**Background**

Households that dislike the taste of their tap water, or the salts in it, want filtered water at the kitchen sink without buying bottles. We need an under-sink reverse osmosis drinking water filtration system. It hangs in the sink cupboard and feeds a separate air-charged storage tank and a small faucet, both already chosen. The cupboard is damp, crowded and often has no socket. The owner changes the filters, usually kneeling and with one arm inside.

**Goals**

- Make at least 40 L of drinking water a day at 3.45 bar.
- Send no more than 160 mL/min to the drain at that pressure.
- Stop drawing water by itself when the tank reaches 40 to 60% of supply pressure, without electricity.
- Let the owner change every filter by hand, without tools, in half a turn, with 40 mm free below the unit.
- Make it impossible to fit a filter in the wrong place.
- Not flood the cupboard if the owner takes any filter out with the supply or tank valve still open.

**Constraints**

- Volume: 50,000 a year.
- Factory cost: at most US$40, first filters included.
- Size: at most 350 mm wide, 370 mm high and 125 mm deep from the cupboard wall.
- Dry mass: at most 2.5 kg, as one person holds it up while fixing it.
- Supply: cold water at 2.8 to 6.9 bar and 4 to 38 °C.
- Tubes: 6.35 mm for supply and drain, 9.53 mm for tank and faucet, connected without tools.
- Mounting: on a cupboard side of 18 mm board, without breaking through it.
- Handling: a forward pull of 100 N at the bottom of a filter must not damage the unit or bring it off the wall.
- Drinking water: materials and structure to NSF/ANSI 58.

The designer's answer:

## What the water and the owner ask

Chlorine attacks a polyamide membrane, so carbon comes first, then the membrane. A second carbon filter after the tank removes the taste of storage. That makes three cartridges.

Pressure sets the loads. At 6.9 bar the membrane cartridge, sealed at 48 mm diameter, pulls on its head with 0.69 × π × 24² = 1,249 N. A carbon cartridge, sealed at 37 mm, pulls with 742 N. Both last for years at up to 38 °C, and polypropylene creeps, so I hold the shells' hoop stress to 7.5 MPa.

## Three in a row, and a short membrane

| Choice | Taken | Rejected, and why |
|---|---|---|
| Arrangement | Row along the wall, 84.5 pitch | Triangle: with 66 mm feet touching it is 57 + 66 = 123 deep, which leaves 2 mm for cover and wall |
| Membrane | 243.5 long, specially wound | Stock 1812 element, about 298 long: the unit grows from 329 to 383 high |
| Waterways | Channels between two welded mouldings | Tubes between heads: at least four, with eight more joints to buy and to leak |
| Shut-off | Plunger between two diaphragms | Solenoid: needs a socket |
| Cartridge thread | 12 mm lead | 18 mm lead: about half a turn, but it unwinds more readily and so needs a latch |

The cost aim decides the waterways. It also makes the two carbon cartridges identical and gives the check valve and both inlet valves the same spring. Plastic rather than brass heads keep the mass down.

## A joint that draws itself up and stays there

Pushing O-rings home by hand could lift the unit off its hangers, so the thread must do it. The O-rings engage within the last 7 mm or so of rise. The two-start thread catches 9 to 10 mm from home, which takes about 290 degrees.

Half a turn would need a lead of at least 18 mm. On the carbon thread's 23.75 mm mean radius and 25 degree flanks, friction would have to exceed 0.11 to stop pressure unwinding it. With 12 mm it need only exceed 0.07. Grease may bring it lower still: at 0.05 the water unwinds a cartridge with about 0.45 Nm. A lug therefore clicks past a finger of the head plate, which should hold about 0.6 Nm, to be tested.

Half a turn still asks for the 18 mm lead. At 0.05 the water then unwinds the membrane cartridge, on its thread's 28.75 mm mean radius, with about 1.6 Nm, so a latch that the turning hand can free by itself must replace the finger.

Carbon cartridges have a female thread and the membrane a male one, so they cannot be exchanged. Either carbon position suits either carbon cartridge.

## Closing the water before the seal opens

A carbon cartridge's neck holds a poppet 1.5 mm open. Unscrewing by 45 degrees lets it seat, 2 mm of travel before the neck's O-ring reaches its lead-in. This shuts off the mains at the prefilter and the tank at the postfilter. The membrane head has no such valve, which saves a poppet, O-ring, spring and plug. The prefilter must come out first, or the supply be shut. The membrane head must get an inlet valve too, with a stem 4.5 mm shorter, as the neck there reaches higher; room for its well has to be found beside the shut-off valve. It will seat only 1 mm before the O-ring reaches its lead-in, which is to be tested.

## Shutting off at half pressure

Feed pressure acts through one diaphragm on the plunger's small lower end, and tank pressure through the other on its large upper end. Taking each effective radius halfway across the flexing ring, 8.25 and 11.75 mm, the areas are 1 to 2.03. The valve shuts at 49% of supply pressure. A stroke of 0.7 mm presses the lower diaphragm onto its seat.

A sprung rubber check poppet holds tank water off the membrane. With 0.35 N on a seat of 4 to 6 mm diameter it opens at 12 to 28 kPa, at most a tenth of the lowest supply pressure.

Tank pressure also slows the membrane, and the check valve takes up to 28 of the 345 kPa: near shut-off 0.51 × 345 − 28 = 148 kPa are left. Salts of 750 mg/L, concentrated on their way through, take about 70 more as osmotic pressure, which leaves 78. An element rated at 46 L a day would then make 46 × 78 / 345 = 10, so I take one rated at 190 at 3.45 bar, which makes 190 × 78 / 345 = 43. Stock 1812 elements reach 378, so the shorter leaves can be wound for 190. The rating is for 25 °C; at 4 °C the membrane passes about half as much. To make 40 there near shut-off it would have to be rated at about 40 × 2 × 345 / 78 = 354. Its maker must say whether the shorter leaves can reach that, and the buyer whether the 40 L must hold at 4 °C.

The drain orifice is 0.4 mm. At 3.45 bar the jet runs at 26.3 m/s, and with a discharge coefficient of 0.7 it passes 139 mL/min. The element's rated 190 L a day is 132 mL/min, so while the tank is empty up to half the water goes through the membrane, and the salts in the rest nearly double. Whether hard water then scales the membrane is to be tested.

## Walls that hold for years

The shells are 4.4 mm thick at the top. The core's half-degree draft leaves 3.66 at the membrane shell's flare, where stress is 0.69 × 32.15 / 3.66 = 6.1 MPa, counted on the outside radius. A flat foot 4.4 thick would see about 23 MPa, so the feet are dished outward and ribbed.

Six webs carry the membrane's thrust from its threaded socket to the outer seal ring.

## Hanging on two plates

The unit drops over the flanged necks of two wall plates, 229 mm apart. A 100 N pull at the base of a side cartridge, 309 mm below the top of the rear wall, turns the unit about that edge, 40 mm above the necks. Together they hold 100 × 309 / 40 = 773 N, and the nearer one takes 87% of it, about 670 N. A rear wall as low as the front, 68 instead of 90, would more than double the total, so the rear wall is tall. Dry chipboard lets go of a single screw at roughly 1,000 N, damp board sooner, so each plate has four. It reaches 2 mm above the rear wall's top edge, which bears on it and so keeps the 40 mm arm. Turning about its own top, a stiff plate loads its lower two screws, 56 mm down, most: with 0.87 × 100 × 311 × 56 / (2 × (56² + 28²)) = 193 N each. The plates are 5 thick, so their 20 mm screws enter 15 mm of the 18 mm board.

## Pieces, materials and processes

Every wetted plastic and rubber is a drinking-water grade. At 50,000 a year moulds pay for themselves.

| Pieces | Material | Process and what it asks |
|---|---|---|
| Cover | ABS | Injection, straight pull: 2 degree draft on front and ends, slots open at the rim |
| Manifold tray, head plate | PP-GF30 | Injection, hot-plate welded: ribs 0.5 proud round every channel, between flash traps |
| Valve cap | PP-GF30 | Injection with a long side core: tapered passage |
| Retaining rings, well plugs | PP-GF30 | Injection, ultrasonically welded: 0.15 a side to melt |
| Shells, collars, feet | PP | Injection, spin welded: shells open at the foot, chuck notches, drive ribs |
| Separator cup | PP | Injection, slides for the O-ring groove |
| Carbon end caps | ABS | Injection, bonded with hot-melt |
| Plunger, spacer, inlet poppets | Acetal | Injection: no thick lumps |
| Wall plates | Acetal | Injection, slides behind the flange: neck cored from the wall side |
| Flow control | Acetal | Injection, orifice drilled |
| Diaphragms, check poppet | EPDM | Compression moulding, parted at the flat face |
| Springs | Stainless steel | Coiled |

Bought: O-rings, six-jaw tube collets, drain elbow, carbon blocks, membrane element, screws and metal washers.

## Order of assembly

1. Weld the head plate under the tray.
2. Fit O-ring, retaining ring and collet in each port. Fit poppet, spring and plug in each inlet well.
3. Stack lower diaphragm, spacer, plunger and upper diaphragm; add check poppet and spring.
4. Stretch two O-rings onto the valve cap's nipples and fit the cap with six screws.
5. Press the flow control into the elbow and push that into the drain port.
6. Bond the end caps to the carbon blocks and weld the collars on the carbon shells. Fit the O-rings of the outlet caps, separator cup and membrane element, then press the cup into the membrane shell. Load each shell from below and weld its foot on.
7. Fit the shells' neck O-rings, grease all the cartridges' O-rings, twist the cartridges on and leak-test.
8. At the sink, screw the plates to the wall, hang the unit, push in the tubes and lower the cover on.

## Check against the brief

| Target | Verdict |
|---|---|
| 40 L a day | At 25 °C 43 near shut-off and more before, but not yet shown, as the 43 rests on an estimated osmotic pressure; missed there at 4 °C, with about half that, and open until the element's rating is raised or the buyer answers; to be tested |
| Drain flow 160 mL/min | Met by calculation, 139, or 153 if the orifice is drilled to 0.42, which must be its upper limit; to be tested |
| Shut-off at 40 to 60%, no electricity | Met by calculation, 49%; to be tested |
| By hand, half a turn | No tools needed; the effort is to be tested. Half a turn: missed, about 290 degrees |
| 40 mm free below | Met, 30 |
| No wrong place | Met |
| No flood with a valve left open | Carbon: met by design, to be tested. Membrane: missed if it comes out first with the supply open |
| 350 × 370 × 125 | Met, 311 × 329 × 117 |
| 2.5 kg dry | Estimated at 1.9; to be weighed |
| 6.9 bar, 38 °C | Shell walls within my limit; stress in the dished feet still to be worked out; feet, manifold and all welds to be tested |
| Tubes | Ports sized for them; grip and sealing to be tested |
| 18 mm board | Met, the plates' screws enter 15 |
| 100 N pull | Screws: met by calculation in dry board, 193 N each at most; wall plates, tray, head plate and its weld, cartridge threads and the screws' hold in damp board to be tested |
| NSF/ANSI 58 | To be tested |
| US$40 | Not costed, which must be done before release; welded waterways, common carbon cartridges and one spring serve it, the special membrane, the latches, the wall plates and a third inlet valve work against it |

The long twist comes from the 12 mm lead, and stays a miss until the 18 mm lead and its latch replace it, on threads trimmed to catch no more than 9 mm from home.

The model that follows still lacks the membrane's inlet valve and the half-turn thread with its latch. Both hold up its release.

design.py (build123d, millimetres) builds the pieces and their assembly, and ends with product, the parts list, where each made piece names the folder of its shop programs. Its other words: bodies: what moves as one, the first standing still; joins: how the copies of a body hold; joints: a tree, each at 0 in the pose drawn; holds_by: the pair that keeps a setting, or hand, or load; loose: taken away before the rest moves; flexible: thin and springy; stops: copies that meet at the end of a range; followers: pushed along until they touch; springs: their two ends; order: each copy with the way it comes from, and how far; show: about six seconds of the product at work; stands: false if it is held, hung or bolted down; mounted: what a wall, door or bench holds; comes_out: pulls right out; bends: pressed aside as the other moves; limbs: a latch, tab or flap that bends as part of its piece; yearly: how many are made in a year; spec: the ratings, loads, sizes and flows of such a product; lead: screwed in along its way. Part 1 of 2:

FILE: design.py
"""Under-sink reverse osmosis unit: a wall-hung manifold under a lift-off cover, with three twist-on cartridges.

Water runs: feed port > prefilter > shut-off valve > membrane > check valve > tank port > postfilter > faucet port.
Reject water leaves the membrane through the flow control and the drain elbow.
A poppet over each carbon cartridge shuts its inlet as the cartridge is turned out.
Heights are measured from the cover's lower edge, and y from the line of the cartridges.
"""
from collections import namedtuple
from functools import cache
from math import hypot, radians, tan

from build123d import *


DRAFT, CORE_DRAFT, PLAY, ROOT_R = 0.6, 0.5, 0.2, 0.8  # draft, draft of the shells' bores, running play, inside radius
PITCH = 84.5  # between cartridges

# Welded pieces are drawn as moulded: where they overlap is the stock that melts
MELT, WELD_LEAD = 0.15, 1.2  # a side, in the spin and ultrasonic shear welds; length of their lead-ins, which trap the flash
WELD_RIB, WELD_BEAD, DAM, TRAP_W, TRAP_H = 2, 0.5, 0.8, 1.3, 1  # hot-plate weld: a rib stands WELD_BEAD proud of each face, between two flash traps
EDGE_RIB_L, EDGE_RIB_Y = 180, 35  # two more ribs carry a pull on the cartridges

# Cover
COVER_W, COVER_FRONT, COVER_REAR, COVER_H = 311, -67, 44, 104
COVER_WALL, COVER_DRAFT, COVER_EDGE = 2.5, 2, 2
FRONT_R, ROOF_R, ROOF_Y, CROWN_R = 1000, 144, 33, 2000
SIDE_FRONT, SIDE_REAR, REAR_CORNER = -29, 32, 8
CORNER_ROWS = [(0, 130, 6), (55, 131.5, 4.5), (110, 123, 2.5)]  # height, x of the front crease, bulge of the corner
PANEL_FRONT, PANEL_REAR, PANEL_BOW, PANEL_SIDE, PANEL_CORNER, PANEL_DEPTH = (127.5, -49.5), (97, 29), 8, 4, 1.5, 1.5
SLOT_R, SLOT_W, SLOT_CUT = 7.5, 16.5, 8
COVER_RIBS, RIB_ROOT, RIB_REACH, RIB_DROP = (-95, 0, 95), 2, 10, 8

# Manifold tray
TRAY_W, FLOOR, WALL = 282, 28, 3
TRAY_FRONT, TRAY_REAR, TRAY_TOP, REAR_TOP = -40, 44.5, 68, 90  # the tall rear wall bears on the wall plates
DECK = FLOOR + WALL  # top of the floor and axis of the side ports
WINDOW, WINDOW_Y, WINDOW_Z = 5.5, 16.5, (34, 56)  # upper windows
HANGER_SPAN, HANGER_Z, HANGER_PLAY = 229, 50, 1  # 9 in between the necks of the wall plates
HANGER_NECK, HANGER_NECK_L, HANGER_FLANGE, HANGER_FLANGE_T, HANGER_HOLE, HANGER_SINK = 12, 4.7, 22, 4, 5.5, 10
HANGER_PLATE_W, HANGER_PLATE_T, HANGER_PLATE_EDGE, HANGER_CORE = 42, 5, 2, 5  # EDGE: how far a wall plate reaches above the tray's rear wall
HANGER_SCREWS = [(x, y) for x in (-14, 14) for y in (-14, 14)]  # from the neck; four share a pull on a cartridge
HANGER_PAD, BRACE_X, BRACE_ROWS = 4.5, 100, [(DECK, 36, 2.8), (REAR_TOP - 2, 5, 1.6)]  # carry a pull on a cartridge to the hangers
GUSSET_ROWS = [(DECK, 12, 2.2), (TRAY_TOP - 4, 3, 1.5)]  # height, reach, thickness
GUSSET_X, GUSSET_Y = (-15, 45), (-26, 26)
TUBE_HOLE, TUBE_HOLE_AT = 14, (126, -18)  # lets the tank tube out
DOWEL, DOWEL_HOLE, DOWELS = 4, 4.5, [(-55, -28), (50, 28)]  # locate the head plate for welding

# Push-in ports for 1/4 in tube (17 deep) and 3/8 in tube (19 deep); the tube squeezes each O-ring by a fifth, also where it follows its collet into the retaining ring
Port = namedtuple("Port", "tube depth seat seat_l gland gland_l boss")
QUARTER = Port(6.35, 17, 12.6, 6.5, 10.3, 3.2, 17.5)
THREE_EIGHTHS = Port(9.53, 19, 15.8, 7.5, 13.5, 3.2, 20.5)
COLLET_OUT, PORT_X = 2.5, TRAY_W / 2 + 0.5
COLLET_THROAT, COLLET_CONE, JAW_ROOM = 2.5, 3, 1.9  # the straight bore and the 15 degree cone that closes a collet; room round the tube for its open jaws
COLLET_JAWS, COLLET_SLOT, COLLET_NOSE = 6, 0.8, 1  # the jaws close far enough to snap through the ring's throat, led in by a chamfered nose

# Waterways
BORE, CHANNEL_W, CHANNEL_H, CHANNEL_WALL, TUNNEL_RISE = 4, 4.5, 6, 2.5, 1.2  # the side ports' tunnels rise clear of the weld
VALVE_X, TRANSFER_X, SIDE_X, INLET_R = -45, 22, 108, 15.5
VALVE_IN, FEED_BEND, MEMBRANE_IN = (VALVE_X - 11, 0), (-36, -6), (-21, -6)
REJECT, REJECT_BEND, DRAIN = (-12.5, 5.5), (-33, 5.5), (-44, 35)
INLETS = [(x - INLET_R, 0) for x in (-PITCH, PITCH)]
CHANNELS = [((-PITCH, 0), VALVE_IN),  # prefilter to shut-off valve
            ((VALVE_X, 0), FEED_BEND), (FEED_BEND, MEMBRANE_IN),  # valve seat to membrane
            (REJECT, REJECT_BEND), (REJECT_BEND, DRAIN),  # membrane to drain
            ((TRANSFER_X, 0), INLETS[1]),  # valve cap to postfilter
            ((PITCH, 0), (SIDE_X, 0))]  # postfilter to faucet port

# Shut-off valve: tank pressure works on twice the area that feed pressure does, so it shuts at half the supply pressure
LEDGE, GLAND, STROKE, OVERTRAVEL = 38, 2.5, 0.7, 0.8  # the seat ends the stroke, well before the spacer could
SPACER_T, BULGE_ROOM, SPACER_LIP, VENT, GALLERY_R, GALLERY_W = 7, 0.5, 0.8, 1, 16.7, 3  # in a surge the lower diaphragm lies on the spacer
WELL_R, WELL_WALL, LEDGE_R, SEAT_R, SEAT_LAND = 20, 2.5, 18.2, 4.5, 3
DIAPHRAGM_R, DIAPHRAGM_T, BEAD_W, BEAD_H = 16, 1.2, 2, 3.2
PLUNGER_FOOT, PLUNGER_HEAD, PLUNGER_HEAD_T, FLEX_FOOT, FLEX_HEAD = 7, 10.5, 2, 9.5, 13  # FLEX: where the diaphragms leave the spacer
POCKET, POCKET_R, POCKETS = 3, 3.7, 4
WELL_TOP, SEAT = LEDGE + 2 * GLAND + SPACER_T, LEDGE + GLAND - DIAPHRAGM_T - STROKE

# Valve cap
SCREW_R, BOSS_D, PILOT, SCREW_HOLE, WASHER_T = 25.5, 9, 3.1, 4.6, 0.8  # for 4.2 thread-forming screws
CAP_T, CAP_END, PIPE_Z, PIPE_BORE, PIPE_D, TANK_X, STUD_D, STUD_R = 4, 34, 6.5, 6.5, 12.5, 54, 4.5, 7
PIPE_X, PIPE_L = VALVE_X + 3, 83
TAIL_SCREWS = [(TRANSFER_X / 2, -15), (TRANSFER_X / 2, 15)]
WELL_SCREWS = [(VALVE_X + p.position.X, p.position.Y) for p in PolarLocations(SCREW_R, 4, 45)]
CAP_WAYS = [(VALVE_X + 9, 0), (0, 0), (TRANSFER_X, 0)]  # upper diaphragm, check valve, postfilter

# Check valve and drain
NIPPLE_D, NIPPLE_L, CHECK_WELL_D, CHECK_SEAT = 9.3, 11, 17, DECK + 1
POPPET_D, POPPET_T, POPPET_FIN, CHECK_LIFT = 7, 3, 1.5, 1.5
SPRING_D, SPRING_WIRE, SPRING_L = 5, 0.3, 8
ORIFICE, STEM_BORE, CONTROL_FLANGE, CONTROL_L, CONTROL_BORE = 0.4, 4.2, 1, 7, 2  # passes 140 mL/min at 3.45 bar
ELBOW_D, ELBOW_L, ELBOW_DROP, BARB, BARB_Z = 14, 22, 15, 0.15, -2  # a fingertip fits between elbow and collet, and the tube passes under the cover

# Inlet valves: a cartridge's neck holds the poppet open, and lets it seat 2 mm before the neck's O-ring reaches its lead-in
INLET_LIFT, INLET_WELL, INLET_HOLE, INLET_STEM, INLET_FIN_H = 1.5, 11, 4.5, 2.2, 7
INLET_SEAT, INLET_SEAT_H = 4, 2.5  # a cone in the head plate
INLET_HUB, INLET_GROOVE, INLET_LIP, INLET_LIP_T = 2.1, 1.5, 2.65, 0.3  # the O-ring can't pass between lip and cone
INLET_HEAD, INLET_HEAD_T, PLUG_T, PLUG_PIN = 4.2, 2, 4, 2  # head and fins stop the poppet with its O-ring squeezed by a sixth
INLET_SPRING = FLOOR + INLET_LIFT + INLET_HEAD_T
INLET_TOP = INLET_SPRING + SPRING_L + PLUG_T

# O-rings of 2 and 2.5 mm cord: stretched 2 to 3%, squeezed by a sixth, and fitted with silicone grease
THIN_GLAND, THIN_GROOVE, THICK_GLAND, THICK_GROOVE, LEAD_IN, LEAD_IN_L, SEAL_PLAY = 1.7, 2.7, 2.1, 3.3, 0.8, 1.5, 0.15
NIPPLE_BORE = NIPPLE_D / 2 + THIN_GLAND
CARBON_SEAL_Z, NIPPLE_SEAL_Z, MEMBRANE_SEAL_Z, CORE_SEAL_Z = 10, 15, 18.5, (17, 21.5)

# Head plate; the cartridge threads have two right-hand starts that overlap, and catch 9 mm from home, before any O-ring meets its bore
HEAD, PLATE_W, PLATE_D, PLATE_R, RING_WALL = FLOOR - WALL, 238, 74, 25, 2.5
LEAD, THREAD_H, FLANK, THREAD_GAP, NOSE = 12, 3, 25, 0.5, 15  # NOSE: the angle in which each end runs out to a point
HEAD_TOOTH, CARTRIDGE_TOOTH = 4, 4.5  # roots of the glass-filled and the plain tooth
THREAD_STEP = (HEAD_TOOTH + CARTRIDGE_TOOTH) / 2 - (THREAD_H + THREAD_GAP) * tan(radians(FLANK))  # between two teeth that bear on each other
SPIGOT_ARC, COLLAR_ARC, NECK_ARC, SOCKET_ARC = (-222, 170), (-62, 62), (-135, 222), (-45, 45)  # each start at full height, from +Y
SPIGOT_R, SPIGOT_BORE, SPIGOT_END, SPIGOT_THREAD = 22, 18.5, 5, 15.5
SOCKET_R, NECK_R, SOCKET_THREAD, RIM, SOCKET_MOUTH, NECK_CHAMFER = 35, 27, 0, -5.5, 1.5, 1.8
OUTER_BORE, MIDDLE_BORE, RING_END, CORE_R = 24, 16.6, 14.5, 8.5  # for a 17 mm core tube
WEBS, WEB_ROOT, WEB_T, WEB_END, WEB_TOE = 6, 4.8, 3.5, 15, 7  # carry the membrane's thrust from the outer ring to the socket; the windows pare them to WEB_T
COLLAR_BORE, SOCKET_BORE = SPIGOT_R + THREAD_H + THREAD_GAP, NECK_R + THREAD_H + THREAD_GAP
DRAIN_FACE = HEAD + CONTROL_FLANGE - QUARTER.depth + COLLET_OUT
ELBOW_Z = DRAIN_FACE - COLLET_OUT - ELBOW_DROP

# Detents: just short of home, a lug on each cartridge clicks past a finger that hangs from the head plate
Finger = namedtuple("Finger", "x tip")  # x: from the cartridge's axis
CARBON_FINGER, MEMBRANE_FINGER = Finger(31, RIM), Finger(36.5, -11)
FINGER_Y, FINGER_W, FINGER_T, CLICK, LUG_H, LUG_TIP = -1.8, 12, 3, 1.4, 4, 0.8  # FINGER_Y: the edge that bears on the lug at home; CLICK: how far the lug bends the finger
OVERRUN = 0.25  # a cartridge can rise this far past home before it meets the head, so that every moulding clicks
FINGERS = [(-PITCH, CARBON_FINGER), (0, MEMBRANE_FINGER), (PITCH, CARBON_FINGER)]

# Cartridges: radii at the top, the flare, the foot and its base; heights of the flare, the seam, the foot's rings and its base; radius of the floor's dome
Shell = namedtuple("Shell", "top_r flare_r foot_r base_r flare seam rings base dome_r")
CARBON = Shell(29, 29.75, 32.5, 27.5, -175.5, -200.5, (-204, -208.5, -212), -219, 90)
MEMBRANE = Shell(31.4, 32.15, 33.75, 29, -179.5, -203, (-208.5, -212, -214.5), -224.5, 66)
FLARE_STEP, FLARE_HOLLOW, SEAM_EDGE, RING_GROOVE, FOOT_TUCK, BASE_EDGE, SHOULDER_R = 0.3, 0.5, 0.6, 0.4, 1.2, 0.8, 3
SHELL_WALL, NECK_WALL = 4.4, 3.6  # the core's draft leaves 3.7 at the flare
FOOT_WALL, LAP, TONGUE, WELD = 4.5, 1.5, 0.9, 6  # the foot's tongue is a cone, WELD high, from LAP inside the seam to a tip TONGUE wide
DOME_T, DOME_LIFT, KNUCKLE_R, STAND, SOCKET_H = 4.4, 0.4, 5, 1.6, 6
FOOT_RIBS, FOOT_RIB, RIB_SWEEP, DRIVE_R = 12, 3, 16, 16
CRUSH, TOE, NIP, RIB_GRIP = 1.2, 1.6, 0.04, 0.3  # toes crush under a long carbon element, and the ribs grip a short one
COLLAR_SEAT, COLLAR_STEP, COLLAR_DRAFT, NOTCH = 26.6, 1, 1.2, 2.5
CARBON_TOP, CARBON_SHOULDER, MEMBRANE_SHOULDER, SEAL_TO_TIP, OUTLET_BORE = 19, -2.5, -9, 5, 5.5
BLOCK_R, BLOCK_BORE, BLOCK_TOP, BLOCK_L, END_T, END_SKIRT, GLUE = 21, 7, -15, 182, 2, 6, 0.35
ELEMENT_R, ELEMENT_L, ELEMENT_TOP, LEAF_L, BRINE_Z, BRINE_T = 22.25, 243.5, -17.5, 187, -24.5, 2  # wound shorter than the stock 1812
BRINE_SEAT = 0.5  # depth of the recess that keeps the brine seal in its place
CUP_PLAY, CUP_STEP = 1.5, 2  # room over the leaves: pressure lifts the core tube 0.7 onto the head plate, and they stay free
CUP_BORE, CUP_END, CUP_ROOF, NECK_TOP = ELEMENT_R + THIN_GLAND, BRINE_Z - 7, ELEMENT_TOP + CUP_PLAY + END_T, MEMBRANE_SEAL_Z + SEAL_TO_TIP

FEED_PORT, FAUCET_PORT = Location((-PORT_X, 0, DECK), (0, -90, 0)), Location((PORT_X, 0, DECK), (0, 90, 0))
TANK_PORT, DRAIN_PORT = Location((TANK_X, 0, PIPE_Z), (0, 90, 0)), Location((*DRAIN, DRAIN_FACE), (180, 0, 0))


def lean(height, angle=DRAFT):
    return abs(height) * tan(radians(angle))


def turned(*points):
    """A solid of revolution about Z through (radius, height) points."""
    with BuildPart() as body:
        with BuildSketch(Plane.XZ):
            Polygon(*points, align=None)
        revolve(axis=Axis.Z)
    return body.part


def post(d, root, tip):
    """A drafted boss or core pin, d across at its tip."""
    return turned((0, root), (d / 2 + lean(tip - root), root), (d / 2, tip), (0, tip))


def tube(bore_r, outer_r, root, tip):
    """A drafted ring with those radii at its root."""
    e = lean(tip - root)
    return turned((bore_r, root), (outer_r, root), (outer_r - e, tip), (bore_r + e, tip))


def seal_bore(bore_r, outer_r, end, draft=1):
    """A ring under the head plate, with a lead-in for an O-ring; draft: of its outside."""
    e = lean(HEAD - end, draft)
    return turned((bore_r - lean(HEAD - end - LEAD_IN_L), HEAD), (outer_r, HEAD), (outer_r - e, end), (bore_r + LEAD_IN, end), (bore_r, end + LEAD_IN_L))


def mouth(r, z, depth, widen=LEAD_IN):
    """The room of a lead-in at height z, to a bore of radius r that lies depth away."""
    return turned((0, z), (r + widen, z), (r - 0.1, z + depth), (0, z + depth))


def groove(root_r, z, width):
    """The room of an O-ring groove, as a ring to cut."""
    return turned((root_r, z - width / 2), (root_r + 4, z - width / 2 - 0.3), (root_r + 4, z + width / 2 + 0.3), (root_r, z + width / 2))


def ribs(*section):
    """Four drafted ribs of that section, hanging inside a shell."""
    top, bottom = max(z for _, z in section), min(z for _, z in section)
    with BuildPart() as cross:
        with BuildSketch(Plane.XY.offset(top + 1)):
            Rectangle(70, RIB_ROOT)
            Rectangle(RIB_ROOT, 70)
        extrude(amount=bottom - top - 2, taper=DRAFT)
        add(turned(*section), mode=Mode.INTERSECT)
    return cross.part


def toe(r, z):
    """The section of a crush toe at radius r, under a rib's edge at height z."""
    tip = z - CRUSH - NIP
    return (r + TOE * 0.75, z), (r + TOE / 2, tip), (r - TOE / 2, tip), (r - TOE * 0.75, z)


def on_helix(z, angle, section):
    """A section at that angle from +Y, on the helix that passes +Y at height z."""
    with BuildSketch(Plane.XZ.rotated((0, 0, 90 + angle))) as cut:
        Polygon(*[(r, z + LEAD * angle / 360 + h) for r, h in section], align=None)
    return cut.sketch.face()


def helical(z, start, end, section):
    """A section swept along the thread's helix between two angles."""
    path = Helix(LEAD, LEAD * (end - start) / 360, section[0][0], center=(0, 0, z + LEAD * start / 360), mode=Mode.PRIVATE)
    return Solid.sweep(on_helix(z, start, section), path.rotate(Axis.Z, 90 + start), is_frenet=True)


def thread(root_r, way, root, z, arc):
    """One start with pointed ends, standing out (way = 1) or in (way = -1), sunk a little into its wall."""
    crest_r, crest, sunk = root_r + way * THREAD_H, root / 2 - lean(THREAD_H, FLANK), root / 2 + lean(1, FLANK)
    section = (root_r - way, -sunk), (crest_r, -crest), (crest_r, crest), (root_r - way, sunk)
    point = (root_r - way, -0.3), (root_r - way / 2, -0.1), (root_r - way / 2, 0.1), (root_r - way, 0.3)
    with BuildPart() as start:
        add(helical(z, *arc, section))
        for end, nose in zip(arc, (-NOSE, NOSE)):
            loft([on_helix(z, end, section), on_helix(z, end + nose, point)], ruled=True)
    return start.part


@cache
def male_thread(root_r, root, z, arc):
    """One start, flatted at the split of the mould."""
    half, far = root_r - 0.3, 2 * root_r
    with BuildPart() as start:
        add(thread(root_r, 1, root, z, arc))
        with BuildSketch(Plane.XY.offset(z)):
            Polygon((half, 0), (half - 1, far), (1 - half, far), (-half, 0), (1 - half, -far), (half - 1, -far), align=None)
        extrude(amount=2 * LEAD, both=True, mode=Mode.INTERSECT)
    return start.part


def thread_reliefs(root_r, z, arc, reach):
    """The ways along which the mould reaches the hidden flanks of a female thread."""
    e, inner, outer = lean(reach, COLLAR_DRAFT), root_r - THREAD_H - 0.3, root_r + 0.3
    relief = helical(z, arc[0] - NOSE, arc[1] + NOSE, ((inner, 0), (outer, 0), (outer + e, reach), (inner - e, reach)))
    return [relief, relief.rotate(Axis.Z, 180)]


def lugs(wall_r, finger):
    """A detent lug for each start of the thread; it slides up the finger's flat face, and its 45 degree flank catches behind the edge."""
    tip, root = hypot(finger.x + CLICK, FINGER_Y), wall_r - 1.5
    with BuildPart() as pair:
        with BuildSketch(Plane.XY.offset(finger.tip)):
            with PolarLocations(root, 2):
                Trapezoid(LUG_TIP + 2 * (tip - root), tip - root, 45, rotation=-90, align=(Align.CENTER, Align.MIN))
        extrude(amount=LUG_H, taper=DRAFT)
    return pair.part


def weld_seat(d, depth):
    """The outline of a seat for an ultrasonic shear weld, from its mouth at z = 0."""
    return (d / 2 + 0.4, 0), (d / 2, -WELD_LEAD / 2), (d / 2 - lean(depth), -depth)


def weld_spigot(d, depth):
    """The outline of what is welded into that seat: MELT too large above, a pilot below."""
    r = d / 2 + MELT
    return (r, 0), (r - lean(depth / 2), -depth / 2), (d / 2 - 0.1, -depth / 2 - 0.5), (d / 2 - 0.15, -depth)


def port_bore(port):
    """The stepped bore of a push-in port, from its mouth at z = 0 down to the tube's stop."""
    gland, stop = -port.seat_l - port.gland_l, COLLET_OUT - port.depth
    return turned((0, 0), *weld_seat(port.seat, port.seat_l), (port.gland / 2, -port.seat_l), (port.gland / 2 - 0.03, gland),
                  (port.tube / 2 + 0.15, gland), (port.tube / 2 + 0.1, stop), (0, stop))


def port_boss(port, length):
    neck = port.tube / 2 + 2.75
    return turned((0, 0), (port.boss / 2, 0), (port.boss / 2 + 0.1, -port.seat_l - port.gland_l - 1), (neck, -port.seat_l - port.gland_l - 3.5),
                  (neck, -length), (0, -length))


def arch(top_r, top_z, width, foot_z):
    """A round-topped slot that widens to its open foot."""
    with BuildSketch() as slot:
        with BuildLine():
            Polyline((-top_r, top_z), (-width / 2, foot_z), (width / 2, foot_z), (top_r, top_z))
            ThreePointArc((top_r, top_z), (0, top_z + top_r), (-top_r, top_z))
        make_face()
    return slot.sketch

def cover_skirt(inset):
    """The upright faces: bowed front, creased corners, flat ends."""
    with BuildPart() as skirt:
        for z, crease_x, bulge in CORNER_ROWS:
            side, front = COVER_W / 2 - lean(z, COVER_DRAFT) - inset, COVER_FRONT + lean(z, COVER_DRAFT) + inset
            rear, x = COVER_REAR - lean(z) - inset, crease_x - inset / 5
            y = front + x ** 2 / (2 * FRONT_R)
            with BuildSketch(Plane.XY.offset(z)):
                with BuildLine():
                    corner = SagittaArc((x, y), (side, SIDE_FRONT), inset / 4 - bulge)
                    end = Polyline((side, SIDE_FRONT), (side, SIDE_REAR - inset / 3), (side - REAR_CORNER + inset / 2, rear))
                    mirror([corner, end], Plane.YZ)
                    Line(end @ 1, (-(end @ 1).X, rear))
                    ThreePointArc((-x, y), (0, front), (x, y))
                make_face()
        loft()
    return skirt.part


def under_roof(inset):
    """All that lies under the roof, which arches from front to rear and is crowned along its width."""
    with BuildPart() as roof:
        with BuildSketch(Plane.YZ):
            with BuildLine():
                arc = CenterArc((ROOF_Y, COVER_H - ROOF_R), ROOF_R - inset, 70, 70)
                Polyline(arc @ 0, ((arc @ 0).X, -10), ((arc @ 1).X, -10), arc @ 1)
            make_face()
        crown = Axis((0, 0, COVER_H - CROWN_R), (0, 1, 0))
        revolve(axis=crown, revolution_arc=12)
    return roof.part.rotate(crown, -6)


def panel(grow, depth):
    """The shallow recess for the decal."""
    (x0, y0), (x1, y1) = PANEL_FRONT, PANEL_REAR
    with BuildPart() as recess:
        for z in (55, 110):
            e = grow + (z - 80) * tan(radians(COVER_DRAFT))
            front, rear = (x0 + 1.3 * e, y0 - 0.8 * e), (x1 + 0.7 * e, y1 + e)
            with BuildSketch(Plane.XY.offset(z)) as outline:
                with BuildLine():
                    mirror(SagittaArc(front, rear, -PANEL_SIDE), Plane.YZ)
                    Line(rear, (-rear[0], rear[1]))
                    SagittaArc((-front[0], front[1]), front, -PANEL_BOW)
                make_face()
                fillet(outline.vertices(), PANEL_CORNER + grow)
        loft()
        add(under_roof(depth), mode=Mode.SUBTRACT)
    return recess.part


@cache
def cover_outside():
    with BuildPart() as outside:
        add(cover_skirt(0))
        add(under_roof(0), mode=Mode.INTERSECT)
        fillet(outside.faces().sort_by(Axis.Z)[-1].edges(), COVER_EDGE)
        add(panel(0, PANEL_DEPTH), mode=Mode.SUBTRACT)
    return outside.part

@cache
def cover_room():
    with BuildPart() as rests:  # ribs that straddle the tray's front wall and rest on it
        with BuildSketch(Plane.XY.offset(COVER_H)):
            with Locations([(x, TRAY_FRONT + RIB_REACH) for x in COVER_RIBS]):
                Rectangle(RIB_ROOT, 40, align=(Align.CENTER, Align.MAX))
        extrude(amount=TRAY_TOP - RIB_DROP - COVER_H, taper=DRAFT)
        with BuildSketch(Plane.YZ):
            with Locations((TRAY_FRONT + WALL / 2, TRAY_TOP)):
                Trapezoid(WALL + 2, RIB_DROP, 82.5, align=(Align.CENTER, Align.MAX))
        extrude(amount=COVER_W / 2, both=True, mode=Mode.SUBTRACT)
    with BuildPart() as room:
        add(cover_skirt(COVER_WALL))
        add(under_roof(COVER_WALL), mode=Mode.INTERSECT)
        fillet(room.faces().sort_by(Axis.Z)[-1].edges(), ROOT_R)
        add(panel(COVER_WALL, COVER_WALL + PANEL_DEPTH), mode=Mode.SUBTRACT)
        add(rests.part, mode=Mode.SUBTRACT)
    return room.part


@cache
def cover_openings():
    with BuildPart() as openings:
        for side in (-1, 1):  # tube slots
            with BuildSketch(Plane.YZ.offset(side * COVER_W / 2)):
                add(arch(SLOT_R, DECK, SLOT_W, 0))
            extrude(amount=SLOT_CUT, both=True)
        with BuildSketch(Plane.XZ.offset(-COVER_REAR)):  # the back is open for the tray
            Trapezoid(TRAY_W + 3, REAR_TOP, 90 - DRAFT, align=(Align.CENTER, Align.MIN))
        extrude(amount=5, both=True)
    return openings.part


def make_cover():
    with BuildPart() as cover:
        add(cover_outside())
        add(cover_room(), mode=Mode.SUBTRACT)
        add(cover_openings(), mode=Mode.SUBTRACT)
    return cover.part


@cache
def channels(wall):
    """The waterways in the tray's underside (wall = 0), or the humps over them."""
    with BuildPart() as ways:
        for start, end in CHANNELS:
            with BuildSketch(Plane.XY.offset(FLOOR)):
                SlotCenterPoint((Vector(start) + Vector(end)) / 2, end, CHANNEL_W + 2 * wall)
            extrude(amount=CHANNEL_H + wall, taper=1)
    return ways.part


def round_waterways(margin):
    """The waterways in the welding face, and all within that margin of them."""
    with BuildSketch() as plan:
        for start, end in CHANNELS:
            SlotCenterPoint((Vector(start) + Vector(end)) / 2, end, CHANNEL_W + 2 * margin)
        Circle(CHANNEL_W / 2 + margin)
        with Locations(INLETS):
            Circle(INLET_WELL / 2 + margin)
    return plan.sketch


@cache
def weld_ribs(grow=0):
    """The plan of the hot-plate weld: a rib round every waterway, and one along each edge of the head plate."""
    with BuildSketch() as plan:
        with GridLocations(0, 2 * EDGE_RIB_Y, 1, 2):
            SlotCenterToCenter(EDGE_RIB_L, WELD_RIB + 2 * grow)
        add(round_waterways(DAM + TRAP_W + WELD_RIB + grow))
        add(round_waterways(DAM + TRAP_W - grow), mode=Mode.SUBTRACT)
    return plan.sketch


@cache
def flash_traps():
    with BuildPart() as traps:
        with BuildSketch(Plane.XY.offset(FLOOR)):
            add(weld_ribs(TRAP_W))
            add(weld_ribs(), mode=Mode.SUBTRACT)
        extrude(amount=TRAP_H)
    return traps.part


@cache
def hanger_seats():
    """The wall plates' flanges come up through the floor, and their necks end in the arches of the rear wall."""
    with BuildPart() as seats:
        with BuildSketch(Plane.XZ.offset(-TRAY_REAR)):
            with GridLocations(HANGER_SPAN, 0, 2, 1):
                add(arch(HANGER_NECK / 2 + HANGER_PLAY, HANGER_Z - HANGER_PLAY, HANGER_FLANGE + 3, FLOOR))
        extrude(amount=HANGER_NECK_L, both=True)
        with GridLocations(HANGER_SPAN, 0, 2, 1):
            with Locations((0, TRAY_REAR - HANGER_PAD, FLOOR)):
                Box(HANGER_FLANGE + 2 * HANGER_PLAY, HANGER_FLANGE_T + 1, WALL + 1, align=(Align.CENTER, Align.MAX, Align.MIN))
    return seats.part


def side_core(side):
    """The bore of the feed (-1) or faucet (1) port, its tunnel, and the four windows round it."""
    place, port, end = (FAUCET_PORT, THREE_EIGHTHS, SIDE_X) if side > 0 else (FEED_PORT, QUARTER, PITCH + INLET_R)
    with BuildPart() as core:
        add(port_bore(port).moved(place))
        add(post(BORE - 0.6, -port.seat_l, end - PORT_X).moved(Pos(Z=TUNNEL_RISE) * place))
        with Locations([(side * TRAY_W / 2, y, z) for y in (-WINDOW_Y, WINDOW_Y) for z in WINDOW_Z]):
            Box(2 * WALL + 1, WINDOW, WINDOW)
    return core.part


def make_tray():
    height = REAR_TOP - FLOOR
    with BuildPart() as tray:
        with BuildSketch(Plane.XY.offset(FLOOR)):
            with Locations((0, (TRAY_FRONT + TRAY_REAR) / 2)):
                RectangleRounded(TRAY_W, TRAY_REAR - TRAY_FRONT, WALL + 1)
        extrude(amount=height, taper=DRAFT)
        with BuildSketch(Plane.XY.offset(REAR_TOP)):
            with Locations((0, (TRAY_FRONT + TRAY_REAR) / 2)):
                rim = 2 * (WALL - lean(height))
                RectangleRounded(TRAY_W - rim, TRAY_REAR - TRAY_FRONT - rim, WALL / 2)
        extrude(amount=DECK - REAR_TOP, taper=DRAFT, mode=Mode.SUBTRACT)
        fillet(tray.faces().filter_by(Plane.XY).sort_by(Axis.Z)[1].edges(), ROOT_R)
        with BuildSketch(Plane.YZ):  # the end walls slope down to the low front wall
            Polygon((COVER_FRONT, TRAY_TOP), (0, TRAY_TOP), (TRAY_REAR - 2 * WALL, REAR_TOP), (COVER_FRONT, REAR_TOP), align=None)
        extrude(amount=TRAY_W, both=True, mode=Mode.SUBTRACT)
        # Pads thicken the rear wall round the hangers
        pad_end = (TRAY_W - WALL) / 2
        with BuildSketch(Plane.XY.offset(DECK)):
            with Locations([(side * (BRACE_X + pad_end) / 2, TRAY_REAR - HANGER_PAD) for side in (-1, 1)]):
                Rectangle(pad_end - BRACE_X, HANGER_PAD - WALL / 2, align=(Align.CENTER, Align.MIN))
        extrude(amount=REAR_TOP - DECK - 2, taper=DRAFT)
        add(hanger_seats(), mode=Mode.SUBTRACT)
        # Braces beside the hangers, and gussets along the rear and end walls
        webs = [(Location((side * BRACE_X, TRAY_REAR - WALL / 2), -90), BRACE_ROWS) for side in (-1, 1)]
        webs += [(Location((x, TRAY_REAR - WALL / 2), -90), GUSSET_ROWS) for x in GUSSET_X]
        webs += [(Location((side * pad_end, y), 90 + 90 * side), GUSSET_ROWS) for side in (-1, 1) for y in GUSSET_Y]
        for place, rows in webs:
            for z, reach, thick in rows:
                with BuildSketch(Plane.XY.offset(z)):
                    with Locations(place):
                        Rectangle(reach, thick, align=(Align.MIN, Align.CENTER))
            loft()
        add(channels(CHANNEL_WALL))
        # Side ports, each with a tunnel
        for side, place, port in ((-1, FEED_PORT, QUARTER), (1, FAUCET_PORT, THREE_EIGHTHS)):
            add(port_boss(port, port.depth).moved(place))
            with BuildSketch(Plane.YZ.offset(side * SIDE_X)):
                add(arch(BORE / 2 + 2, DECK + TUNNEL_RISE, BORE + 4.2, FLOOR))
            extrude(amount=side * (PORT_X - port.depth + 1 - SIDE_X))
        # Wells of the inlet valves, each with a seat for its plug
        with Locations(INLETS):
            add(post(QUARTER.boss, DECK, INLET_TOP))
            add(post(INLET_WELL, INLET_TOP, FLOOR), mode=Mode.SUBTRACT)
            add(turned((0, 0), *weld_seat(QUARTER.seat, PLUG_T), (0, -PLUG_T)).moved(Pos(Z=INLET_TOP)), mode=Mode.SUBTRACT)
        # Shut-off valve: well, ledge for the lower bead with a rim that centres it, and seat
        bead, rim, rim_top = DIAPHRAGM_R - BEAD_W - PLAY, DIAPHRAGM_R + PLAY, LEDGE + GLAND - SPACER_LIP
        with Locations((VALVE_X, 0)):
            add(tube(WELL_R, WELL_R + WELL_WALL, DECK, WELL_TOP))
            add(turned((bead, DECK), (LEDGE_R, DECK), (LEDGE_R - 0.1, rim_top), (rim + 0.5, rim_top), (rim, rim_top - 0.7), (rim, LEDGE), (bead + 0.1, LEDGE)))
            add(turned((0, DECK), (SEAT_R, DECK), (SEAT_R - PLAY, SEAT - 1.3), (SEAT_LAND, SEAT), (0, SEAT)))
        with BuildSketch(Plane.XZ.offset(WELL_R + 1)):  # vent notch
            with Locations((VALVE_X, WELL_TOP)):
                Trapezoid(3, SPACER_T, 87, rotation=180, align=(Align.CENTER, Align.MIN))
        extrude(amount=WELL_WALL, both=True, mode=Mode.SUBTRACT)
        # Wells of the check valve and of the way down to the postfilter
        with Locations((0, 0), (TRANSFER_X, 0)):
            add(post(CHECK_WELL_D, DECK, WELL_TOP))
            add(post(NIPPLE_D + PLAY, WELL_TOP, DECK), mode=Mode.SUBTRACT)
            add([post(2 * NIPPLE_BORE - 0.1, WELL_TOP, WELL_TOP - LEAD_IN_L - THIN_GROOVE), mouth(NIPPLE_BORE, WELL_TOP, -LEAD_IN_L)], mode=Mode.SUBTRACT)
        add(turned((0, DECK), (POPPET_D / 2, DECK), (SEAT_LAND, CHECK_SEAT), (0, CHECK_SEAT)))
        with Locations(WELL_SCREWS + TAIL_SCREWS):
            add(post(BOSS_D, DECK, WELL_TOP))
            add(post(PILOT, WELL_TOP, DECK), mode=Mode.SUBTRACT)
        add(channels(0), mode=Mode.SUBTRACT)
        with Locations((VALVE_X, 0), VALVE_IN, (0, 0)):
            add(post(BORE - 0.2, FLOOR, SEAT), mode=Mode.SUBTRACT)
        with Locations([(*p, FLOOR) for p in DOWELS]):
            Cylinder(DOWEL_HOLE / 2, 2 * WALL, mode=Mode.SUBTRACT)
        with Locations((*TUBE_HOLE_AT, FLOOR)):
            Cylinder(TUBE_HOLE / 2, 2 * WALL, mode=Mode.SUBTRACT)
        add([side_core(-1), side_core(1)], mode=Mode.SUBTRACT)
        add(flash_traps(), mode=Mode.SUBTRACT)
        extrude(weld_ribs().moved(Pos(Z=FLOOR)), amount=-WELD_BEAD)
    return tray.part


def web_lanes(width, end_r):
    """The socket's windows and teeth keep out of these, so that the mould reaches the webs from below."""
    with BuildPart() as lanes:
        with BuildSketch(Plane.XY.offset(FLOOR)):
            with PolarLocations(NECK_R, WEBS, 90):
                RectangleRounded(2 * (end_r - NECK_R), width, ROOT_R)
        extrude(amount=RIM - FLOOR, taper=-COLLAR_DRAFT)
    return lanes.part


def socket_reliefs():
    return [relief - web_lanes(WEB_T, SOCKET_R) for relief in thread_reliefs(SOCKET_BORE, SOCKET_THREAD, SOCKET_ARC, FLOOR - RIM)]


def socket_webs():
    """Their lower edges slope into the socket's wall, clear of the neck's thread."""
    inner, outer = OUTER_BORE + 1, SOCKET_R - 1
    with BuildPart() as webs:
        with BuildSketch(Plane.XY.offset(HEAD)):
            with PolarLocations(SOCKET_BORE, WEBS, 90):
                Rectangle(SOCKET_R, WEB_ROOT)
        extrude(amount=WEB_TOE - HEAD - 1, taper=DRAFT)
        add(turned((inner, HEAD), (outer, HEAD), (outer, WEB_TOE), (SOCKET_BORE - 2, WEB_END), (inner, WEB_END)), mode=Mode.INTERSECT)
    return webs.part


def make_head_plate():
    with BuildPart() as plate:
        with BuildSketch(Plane.XY.offset(FLOOR)):
            RectangleRounded(PLATE_W, PLATE_D, PLATE_R)
            with Locations(DRAIN):
                Circle(QUARTER.boss / 2 + 0.5)
        extrude(amount=-WALL, taper=1)
        extrude(weld_ribs().moved(Pos(Z=FLOOR)), amount=WELD_BEAD)
        with Locations([(*p, FLOOR) for p in DOWELS]):
            Cylinder(DOWEL / 2, 2, align=(Align.CENTER, Align.CENTER, Align.MIN))
        # Carbon heads: a threaded spigot round the outlet's seal bore
        with Locations((-PITCH, 0), (PITCH, 0)):
            add(seal_bore(SPIGOT_BORE, SPIGOT_R, SPIGOT_END, DRAFT))
            add(seal_bore(NIPPLE_BORE, NIPPLE_BORE + RING_WALL, CARBON_SEAL_Z))
            with PolarLocations(0, 2):
                add(male_thread(SPIGOT_R, HEAD_TOOTH, SPIGOT_THREAD, SPIGOT_ARC))
        # Membrane head: a threaded socket round the bores for feed, reject and product
        add(tube(SOCKET_BORE - 0.1, SOCKET_R, HEAD, RIM))
        add(mouth(SOCKET_BORE + PLAY, RIM, SOCKET_MOUTH, SOCKET_MOUTH), mode=Mode.SUBTRACT)
        add(seal_bore(OUTER_BORE, SOCKET_BORE - THREAD_H, RING_END))
        add(seal_bore(MIDDLE_BORE, MIDDLE_BORE + RING_WALL, RING_END - 1.5))
        add(seal_bore(CORE_R + PLAY, CORE_R + PLAY + RING_WALL, RING_END - 0.5))
        add(socket_webs())
        add(socket_reliefs(), mode=Mode.SUBTRACT)
        with PolarLocations(0, 2):
            add(thread(SOCKET_BORE, -1, HEAD_TOOTH, SOCKET_THREAD, SOCKET_ARC) - web_lanes(WEB_T + 2 * ROOT_R, SOCKET_BORE - PLAY))
        for x, finger in FINGERS:
            with BuildSketch(Plane.XY.offset(HEAD)):
                with Locations((x + finger.x - lean(HEAD - finger.tip), FINGER_Y + lean(HEAD - finger.tip))):
                    Rectangle(FINGER_T, FINGER_W, align=(Align.MIN, Align.MAX))
            extrude(amount=finger.tip - HEAD, taper=DRAFT)
        add(post(QUARTER.boss, DRAIN_FACE - HEAD, 0).moved(DRAIN_PORT))
        add(port_bore(QUARTER).moved(DRAIN_PORT), mode=Mode.SUBTRACT)
        with Locations([(*p, FLOOR) for p in [(-PITCH, 0), (0, 0), (PITCH, 0), MEMBRANE_IN, REJECT, DRAIN]]):
            Cylinder(BORE / 2, 2 * WALL, mode=Mode.SUBTRACT)
        with Locations([(*p, FLOOR) for p in INLETS]):
            Cylinder(INLET_HOLE / 2, 2 * WALL, mode=Mode.SUBTRACT)
            Cone(INLET_HOLE / 2, INLET_SEAT, INLET_SEAT_H, align=(Align.CENTER, Align.CENTER, Align.MAX), mode=Mode.SUBTRACT)
    return plate.part


def cap_core():
    """The passage from the upper diaphragm, past both nipples, to the tank port."""
    with BuildPart() as core:
        with Locations(TANK_PORT):
            add(port_bore(THREE_EIGHTHS))
            add(post(PIPE_BORE, 0, PIPE_X + WALL - TANK_X))
    return core.part

def make_valve_cap():
    with BuildPart() as cap:
        with BuildSketch():
            with Locations((VALVE_X, 0)):
                Circle(WELL_R + WELL_WALL)
            SlotCenterPoint(((VALVE_X + TRANSFER_X) / 2, 0), (TRANSFER_X, 0), 2 * (CAP_END - TRANSFER_X))
            SlotCenterPoint((TRANSFER_X / 2, 0), TAIL_SCREWS[0], BOSS_D + 2)
            with Locations(WELL_SCREWS):
                Circle(BOSS_D / 2 + 1)
        extrude(amount=CAP_T, taper=1)
        with BuildSketch(Plane.YZ.offset(PIPE_X)):
            add(arch(PIPE_D / 2, PIPE_Z, PIPE_D + 0.4, 0))
        extrude(amount=PIPE_L)
        add(port_boss(THREE_EIGHTHS, TANK_X - CAP_END - 1).moved(TANK_PORT))
        with Locations((VALVE_X, 0)):  # studs that stop the open valve
            with PolarLocations(STUD_R, 4, 45):
                add(post(STUD_D, 0, DIAPHRAGM_T - GLAND))
        with Locations((0, 0), (TRANSFER_X, 0)):  # nipples; a shoulder pushes each O-ring past its lead-in
            add([post(NIPPLE_D - 0.15, 0, -NIPPLE_L), post(2 * NIPPLE_BORE - 0.3, 0, -LEAD_IN_L)])
            add([post(SPRING_D + 2 * PLAY, -NIPPLE_L, CHECK_SEAT + POPPET_T + SPRING_L - WELL_TOP), mouth(SPRING_D / 2 + PLAY, -NIPPLE_L, LEAD_IN_L)], mode=Mode.SUBTRACT)
        with Locations(CAP_WAYS):
            add(post(BORE, -NIPPLE_L, PIPE_Z), mode=Mode.SUBTRACT)
        add(cap_core(), mode=Mode.SUBTRACT)
        with Locations(WELL_SCREWS + TAIL_SCREWS):
            add(post(SCREW_HOLE, CAP_T, 0), mode=Mode.SUBTRACT)
    return cap.part


def make_diaphragm():
    inner = DIAPHRAGM_R - BEAD_W
    with BuildPart() as diaphragm:
        with BuildSketch(Plane.XZ) as section:
            Polygon((0, 0), (DIAPHRAGM_R, 0), (DIAPHRAGM_R, BEAD_H), (inner, BEAD_H), (inner, DIAPHRAGM_T), (0, DIAPHRAGM_T), align=None)
            fillet(section.vertices().group_by(Axis.Y)[-1], ROOT_R)
        revolve(axis=Axis.Z)
    return diaphragm.part


def spacer_vent():
    """Opens the room between the diaphragms to the gallery, and so to the air."""
    return post(VENT, WELL_R, FLEX_HEAD - 0.5).moved(Location((0, 0, SPACER_T / 2 + VENT / 2 + PLAY), (90, 0, 0)))


def make_spacer_ring():
    lip, outer, top = DIAPHRAGM_R + PLAY, WELL_R - PLAY, SPACER_T + GLAND
    guide, step = PLUNGER_FOOT + PLAY, SPACER_T - PLUNGER_HEAD_T - STROKE - OVERTRAVEL
    with BuildPart() as spacer:
        with BuildSketch(Plane.XZ) as section:
            Polygon((FLEX_FOOT, 0), (lip, 0), (lip + 0.3, -SPACER_LIP), (outer, -SPACER_LIP), (outer - 0.15, top), (lip + 0.5, top), (lip, top - 0.7),
                    (lip, SPACER_T), (FLEX_HEAD, SPACER_T), (FLEX_HEAD - PLAY, step), (guide, step), (guide, BULGE_ROOM), (FLEX_FOOT - 1, BULGE_ROOM), align=None)
            for corner, radius in (((FLEX_FOOT, 0), 2), ((FLEX_HEAD, SPACER_T), ROOT_R)):  # where the diaphragms bend
                fillet(section.vertices().sort_by_distance((*corner, 0))[0], radius)
        revolve(axis=Axis.Z)
        add([groove(GALLERY_R, SPACER_T / 2, GALLERY_W), spacer_vent()], mode=Mode.SUBTRACT)
    return spacer.part

def make_plunger():
    with BuildPart() as plunger:
        add(post(2 * PLUNGER_FOOT - 0.1, SPACER_T, 0))
        with BuildSketch(Plane.XY.offset(SPACER_T)):
            Circle(PLUNGER_HEAD)
        extrude(amount=-PLUNGER_HEAD_T)
        fillet(plunger.edges().group_by(Axis.Z)[0] + plunger.edges().group_by(Axis.Z)[-1], 0.5)
        with PolarLocations(POCKET_R, POCKETS):  # cored out
            add(post(POCKET, SPACER_T, PLUNGER_HEAD_T), mode=Mode.SUBTRACT)
    return plunger.part


def make_poppet():
    """Its fins guide it, centre the spring and stop on the cap's nipple."""
    with BuildPart() as poppet:
        with BuildSketch():
            with PolarLocations(0, 2, angular_range=180):
                Rectangle(NIPPLE_D - 3 * PLAY, POPPET_FIN)
            Circle(SPRING_D / 2 + PLAY, mode=Mode.SUBTRACT)
        extrude(amount=WELL_TOP - NIPPLE_L - CHECK_LIFT - CHECK_SEAT)
        with BuildSketch():
            Circle(POPPET_D / 2)
        extrude(amount=POPPET_T)
    return poppet.part


def make_inlet_poppet():
    """Its O-ring lies in a groove under the head; the stem reaches down to the cartridge's neck, and fins guide it and centre the spring."""
    tip, lip = CARBON_TOP - FLOOR - INLET_LIFT, -INLET_GROOVE - INLET_LIP_T
    with BuildPart() as poppet:
        with BuildSketch():
            with PolarLocations(0, 2, angular_range=180):
                Rectangle(INLET_WELL - 2 * PLAY, POPPET_FIN)
            Circle(SPRING_D / 2 + PLAY, mode=Mode.SUBTRACT)
        extrude(amount=INLET_FIN_H, taper=DRAFT)
        add(turned((0, lip - INLET_LIP), (INLET_LIP, lip), (INLET_LIP, -INLET_GROOVE), (INLET_HUB, -INLET_GROOVE), (INLET_HUB, 0),
                   (INLET_HEAD, 0), (INLET_HEAD, INLET_HEAD_T), (0, INLET_HEAD_T)))
        add(post(INLET_STEM, 0, tip))
        fillet(poppet.edges().group_by(Axis.Z)[0], 0.4)
    return poppet.part


def make_well_plug():
    """Closes an inlet valve's well; its pin centres the spring."""
    with BuildPart() as plug:
        add(turned((0, 0), *weld_spigot(QUARTER.seat, PLUG_T), (0, -PLUG_T)))
        add(post(SPRING_D - 1, -PLUG_T, -PLUG_T - PLUG_PIN))
        add(post(SPRING_D + 2, 0, -PLUG_T / 2), mode=Mode.SUBTRACT)  # cored out
    return plug.part


def make_check_spring():
    with BuildPart() as spring:
        with BuildSketch():
            Circle(SPRING_D / 2)
            Circle(SPRING_D / 2 - SPRING_WIRE, mode=Mode.SUBTRACT)
        extrude(amount=SPRING_L)
    return spring.part


def make_flow_control():
    with BuildPart() as control:
        with BuildSketch():
            Circle(QUARTER.tube / 2)
        extrude(amount=CONTROL_FLANGE)
        add(post(STEM_BORE - 0.15, 0, -CONTROL_L))
        with Locations((0, 0, BARB_Z)):  # crushes in the stem, so that no water passes the orifice by
            add(turned((0, 0.3), (STEM_BORE / 2 - 0.1, 0.3), (STEM_BORE / 2 + BARB, 0), (STEM_BORE / 2 - 0.1, -0.8), (0, -0.8)))
        add(post(CONTROL_BORE, -CONTROL_L, 0), mode=Mode.SUBTRACT)
        Hole(ORIFICE / 2)
    return control.part


def retaining_ring(port):
    """Its cone closes the collet on a tube that is pulled."""
    r = port.tube / 2
    return turned((r + 1.15, 0), *weld_spigot(port.seat, port.seat_l), (r + JAW_ROOM, -port.seat_l), (r + JAW_ROOM, -COLLET_THROAT - COLLET_CONE), (r + 1.1, -COLLET_THROAT))


def make_small_retaining_ring():
    return retaining_ring(QUARTER)


def make_large_retaining_ring():
    return retaining_ring(THREE_EIGHTHS)


def make_wall_plate():
    """The unit hangs on its flanged neck, and the tray's rear wall bears on its upper end."""
    foot_y, top_y = -HANGER_PLATE_W / 2, REAR_TOP - HANGER_Z + HANGER_PLATE_EDGE
    with BuildPart() as plate:
        with BuildSketch(Plane.XY.offset(-HANGER_PLATE_T)):
            with Locations((0, (foot_y + top_y) / 2)):
                RectangleRounded(HANGER_PLATE_W, top_y - foot_y, WALL + 1)
        extrude(amount=HANGER_PLATE_T)
        add(post(HANGER_NECK - 0.1, HANGER_NECK_L, 0))
        with BuildSketch(Plane.XY.offset(HANGER_NECK_L)):
            Circle(HANGER_FLANGE / 2)
        extrude(amount=HANGER_FLANGE_T)
        add(post(HANGER_CORE, -HANGER_PLATE_T, HANGER_NECK_L + 1), mode=Mode.SUBTRACT)  # cored out
        with Locations(HANGER_SCREWS):
            CounterSinkHole(HANGER_HOLE / 2, HANGER_SINK / 2, counter_sink_angle=90)
    return plate.part


def tongue_r(shell, height):
    """The radius of a foot's tongue at that height above the seam."""
    return shell.foot_r - LAP - (FOOT_WALL - TONGUE - LAP) * height / WELD


def shell_wall(shell, bore_top):
    """The body of a cartridge shell from height bore_top down to its welding cone, which has a flash trap at each end."""
    bore, bore_end, lip = shell.top_r - SHELL_WALL, shell.flare - 12, shell.foot_r - LAP + PLAY
    skirt, seam = (shell.flare_r + FLARE_STEP, shell.flare - FLARE_STEP), (shell.foot_r, shell.seam + SEAM_EDGE)
    low, high = [(tongue_r(shell, h) - MELT, shell.seam + h) for h in (WELD_LEAD, WELD - WELD_LEAD)]
    with BuildPart() as wall:
        with BuildSketch(Plane.XZ):
            with BuildLine():
                Polyline(seam, (shell.foot_r - SEAM_EDGE, shell.seam), (lip, shell.seam), (lip, low[1]), low, high, (high[0], shell.seam + WELD),
                         (shell.foot_r - FOOT_WALL - PLAY, shell.seam + WELD), (bore + lean(bore_end - bore_top, CORE_DRAFT), bore_end), (bore, bore_top),
                         (shell.top_r, bore_top), (shell.flare_r, shell.flare), skirt)
                SagittaArc(skirt, seam, -FLARE_HOLLOW)
            make_face()
        revolve(axis=Axis.Z)
    return wall.part


def collar_seat(z):
    """The radius of the collar's welding bore at that height."""
    return COLLAR_SEAT + lean(COLLAR_STEP - z, COLLAR_DRAFT)


def make_carbon_shell():
    neck, bore_top, weld_top = SPIGOT_BORE - SEAL_PLAY, RIM - 4, COLLAR_STEP - WELD_LEAD
    with BuildPart() as shell:
        with BuildSketch(Plane.XZ):
            Polygon((CARBON.top_r, bore_top), (CARBON.top_r, RIM), (collar_seat(RIM) + MELT, RIM), (collar_seat(weld_top) + MELT, weld_top),
                    (COLLAR_SEAT - 0.6, COLLAR_STEP - 0.4), (neck, COLLAR_STEP + 0.2), (neck, CARBON_SEAL_Z), (neck - PLAY, CARBON_TOP - LEAD_IN_L),
                    (neck - PLAY - LEAD_IN, CARBON_TOP), (neck - NECK_WALL - 2 * PLAY, CARBON_TOP), (neck - NECK_WALL - PLAY, CARBON_SHOULDER),
                    (COLLAR_SEAT - NECK_WALL - PLAY, CARBON_SHOULDER), (COLLAR_SEAT - NECK_WALL, RIM - 1), (CARBON.top_r - SHELL_WALL, bore_top), align=None)
        revolve(axis=Axis.Z)
        add(groove(SPIGOT_BORE - THICK_GLAND, CARBON_SEAL_Z, THICK_GROOVE), mode=Mode.SUBTRACT)
        add(shell_wall(CARBON, bore_top))
        # Ribs grip the outlet cap, also while the foot is spun on; they hold it down and let the water by
        cap_r, cap_top, bore = BLOCK_R + GLUE + END_T - RIB_GRIP, BLOCK_TOP + END_T + CRUSH, CARBON.top_r - SHELL_WALL
        add(ribs((neck - 2, CARBON_SHOULDER + 1), (bore - 1, CARBON_SHOULDER + 1), (bore + 1, bore_top), (bore + 1, cap_top - 9), (cap_r + 0.1, cap_top - 5),
                 (cap_r, cap_top), *toe(BLOCK_R + 0.5, cap_top), (neck + 1, cap_top)))
    return shell.part


def collar_reliefs():
    return thread_reliefs(COLLAR_BORE, SPIGOT_THREAD + THREAD_STEP, COLLAR_ARC, RIM - HEAD)


def make_collar():
    top = HEAD - OVERRUN
    with BuildPart() as collar:
        with BuildSketch(Plane.XZ):
            Polygon((collar_seat(RIM + WELD_LEAD), RIM + WELD_LEAD), (collar_seat(RIM) + 0.7, RIM), (CARBON.top_r, RIM),
                    (CARBON.top_r - lean(top - RIM, COLLAR_DRAFT), top), (COLLAR_BORE + PLAY, top),
                    (COLLAR_BORE + PLAY - lean(top - COLLAR_STEP, COLLAR_DRAFT), COLLAR_STEP), (COLLAR_SEAT, COLLAR_STEP), align=None)
        revolve(axis=Axis.Z)
        add(collar_reliefs(), mode=Mode.SUBTRACT)
        with PolarLocations(0, 2):
            add(thread(COLLAR_BORE, -1, CARTRIDGE_TOOTH, SPIGOT_THREAD + THREAD_STEP, COLLAR_ARC))
        add(lugs(CARBON.top_r, CARBON_FINGER))
        with BuildSketch(Plane.XY.offset(HEAD)):  # notches for the welding chuck
            with PolarLocations(COLLAR_SEAT, 4):
                Rectangle(2 * WALL, WALL)
        extrude(amount=-NOTCH, taper=5, mode=Mode.SUBTRACT)
    return collar.part
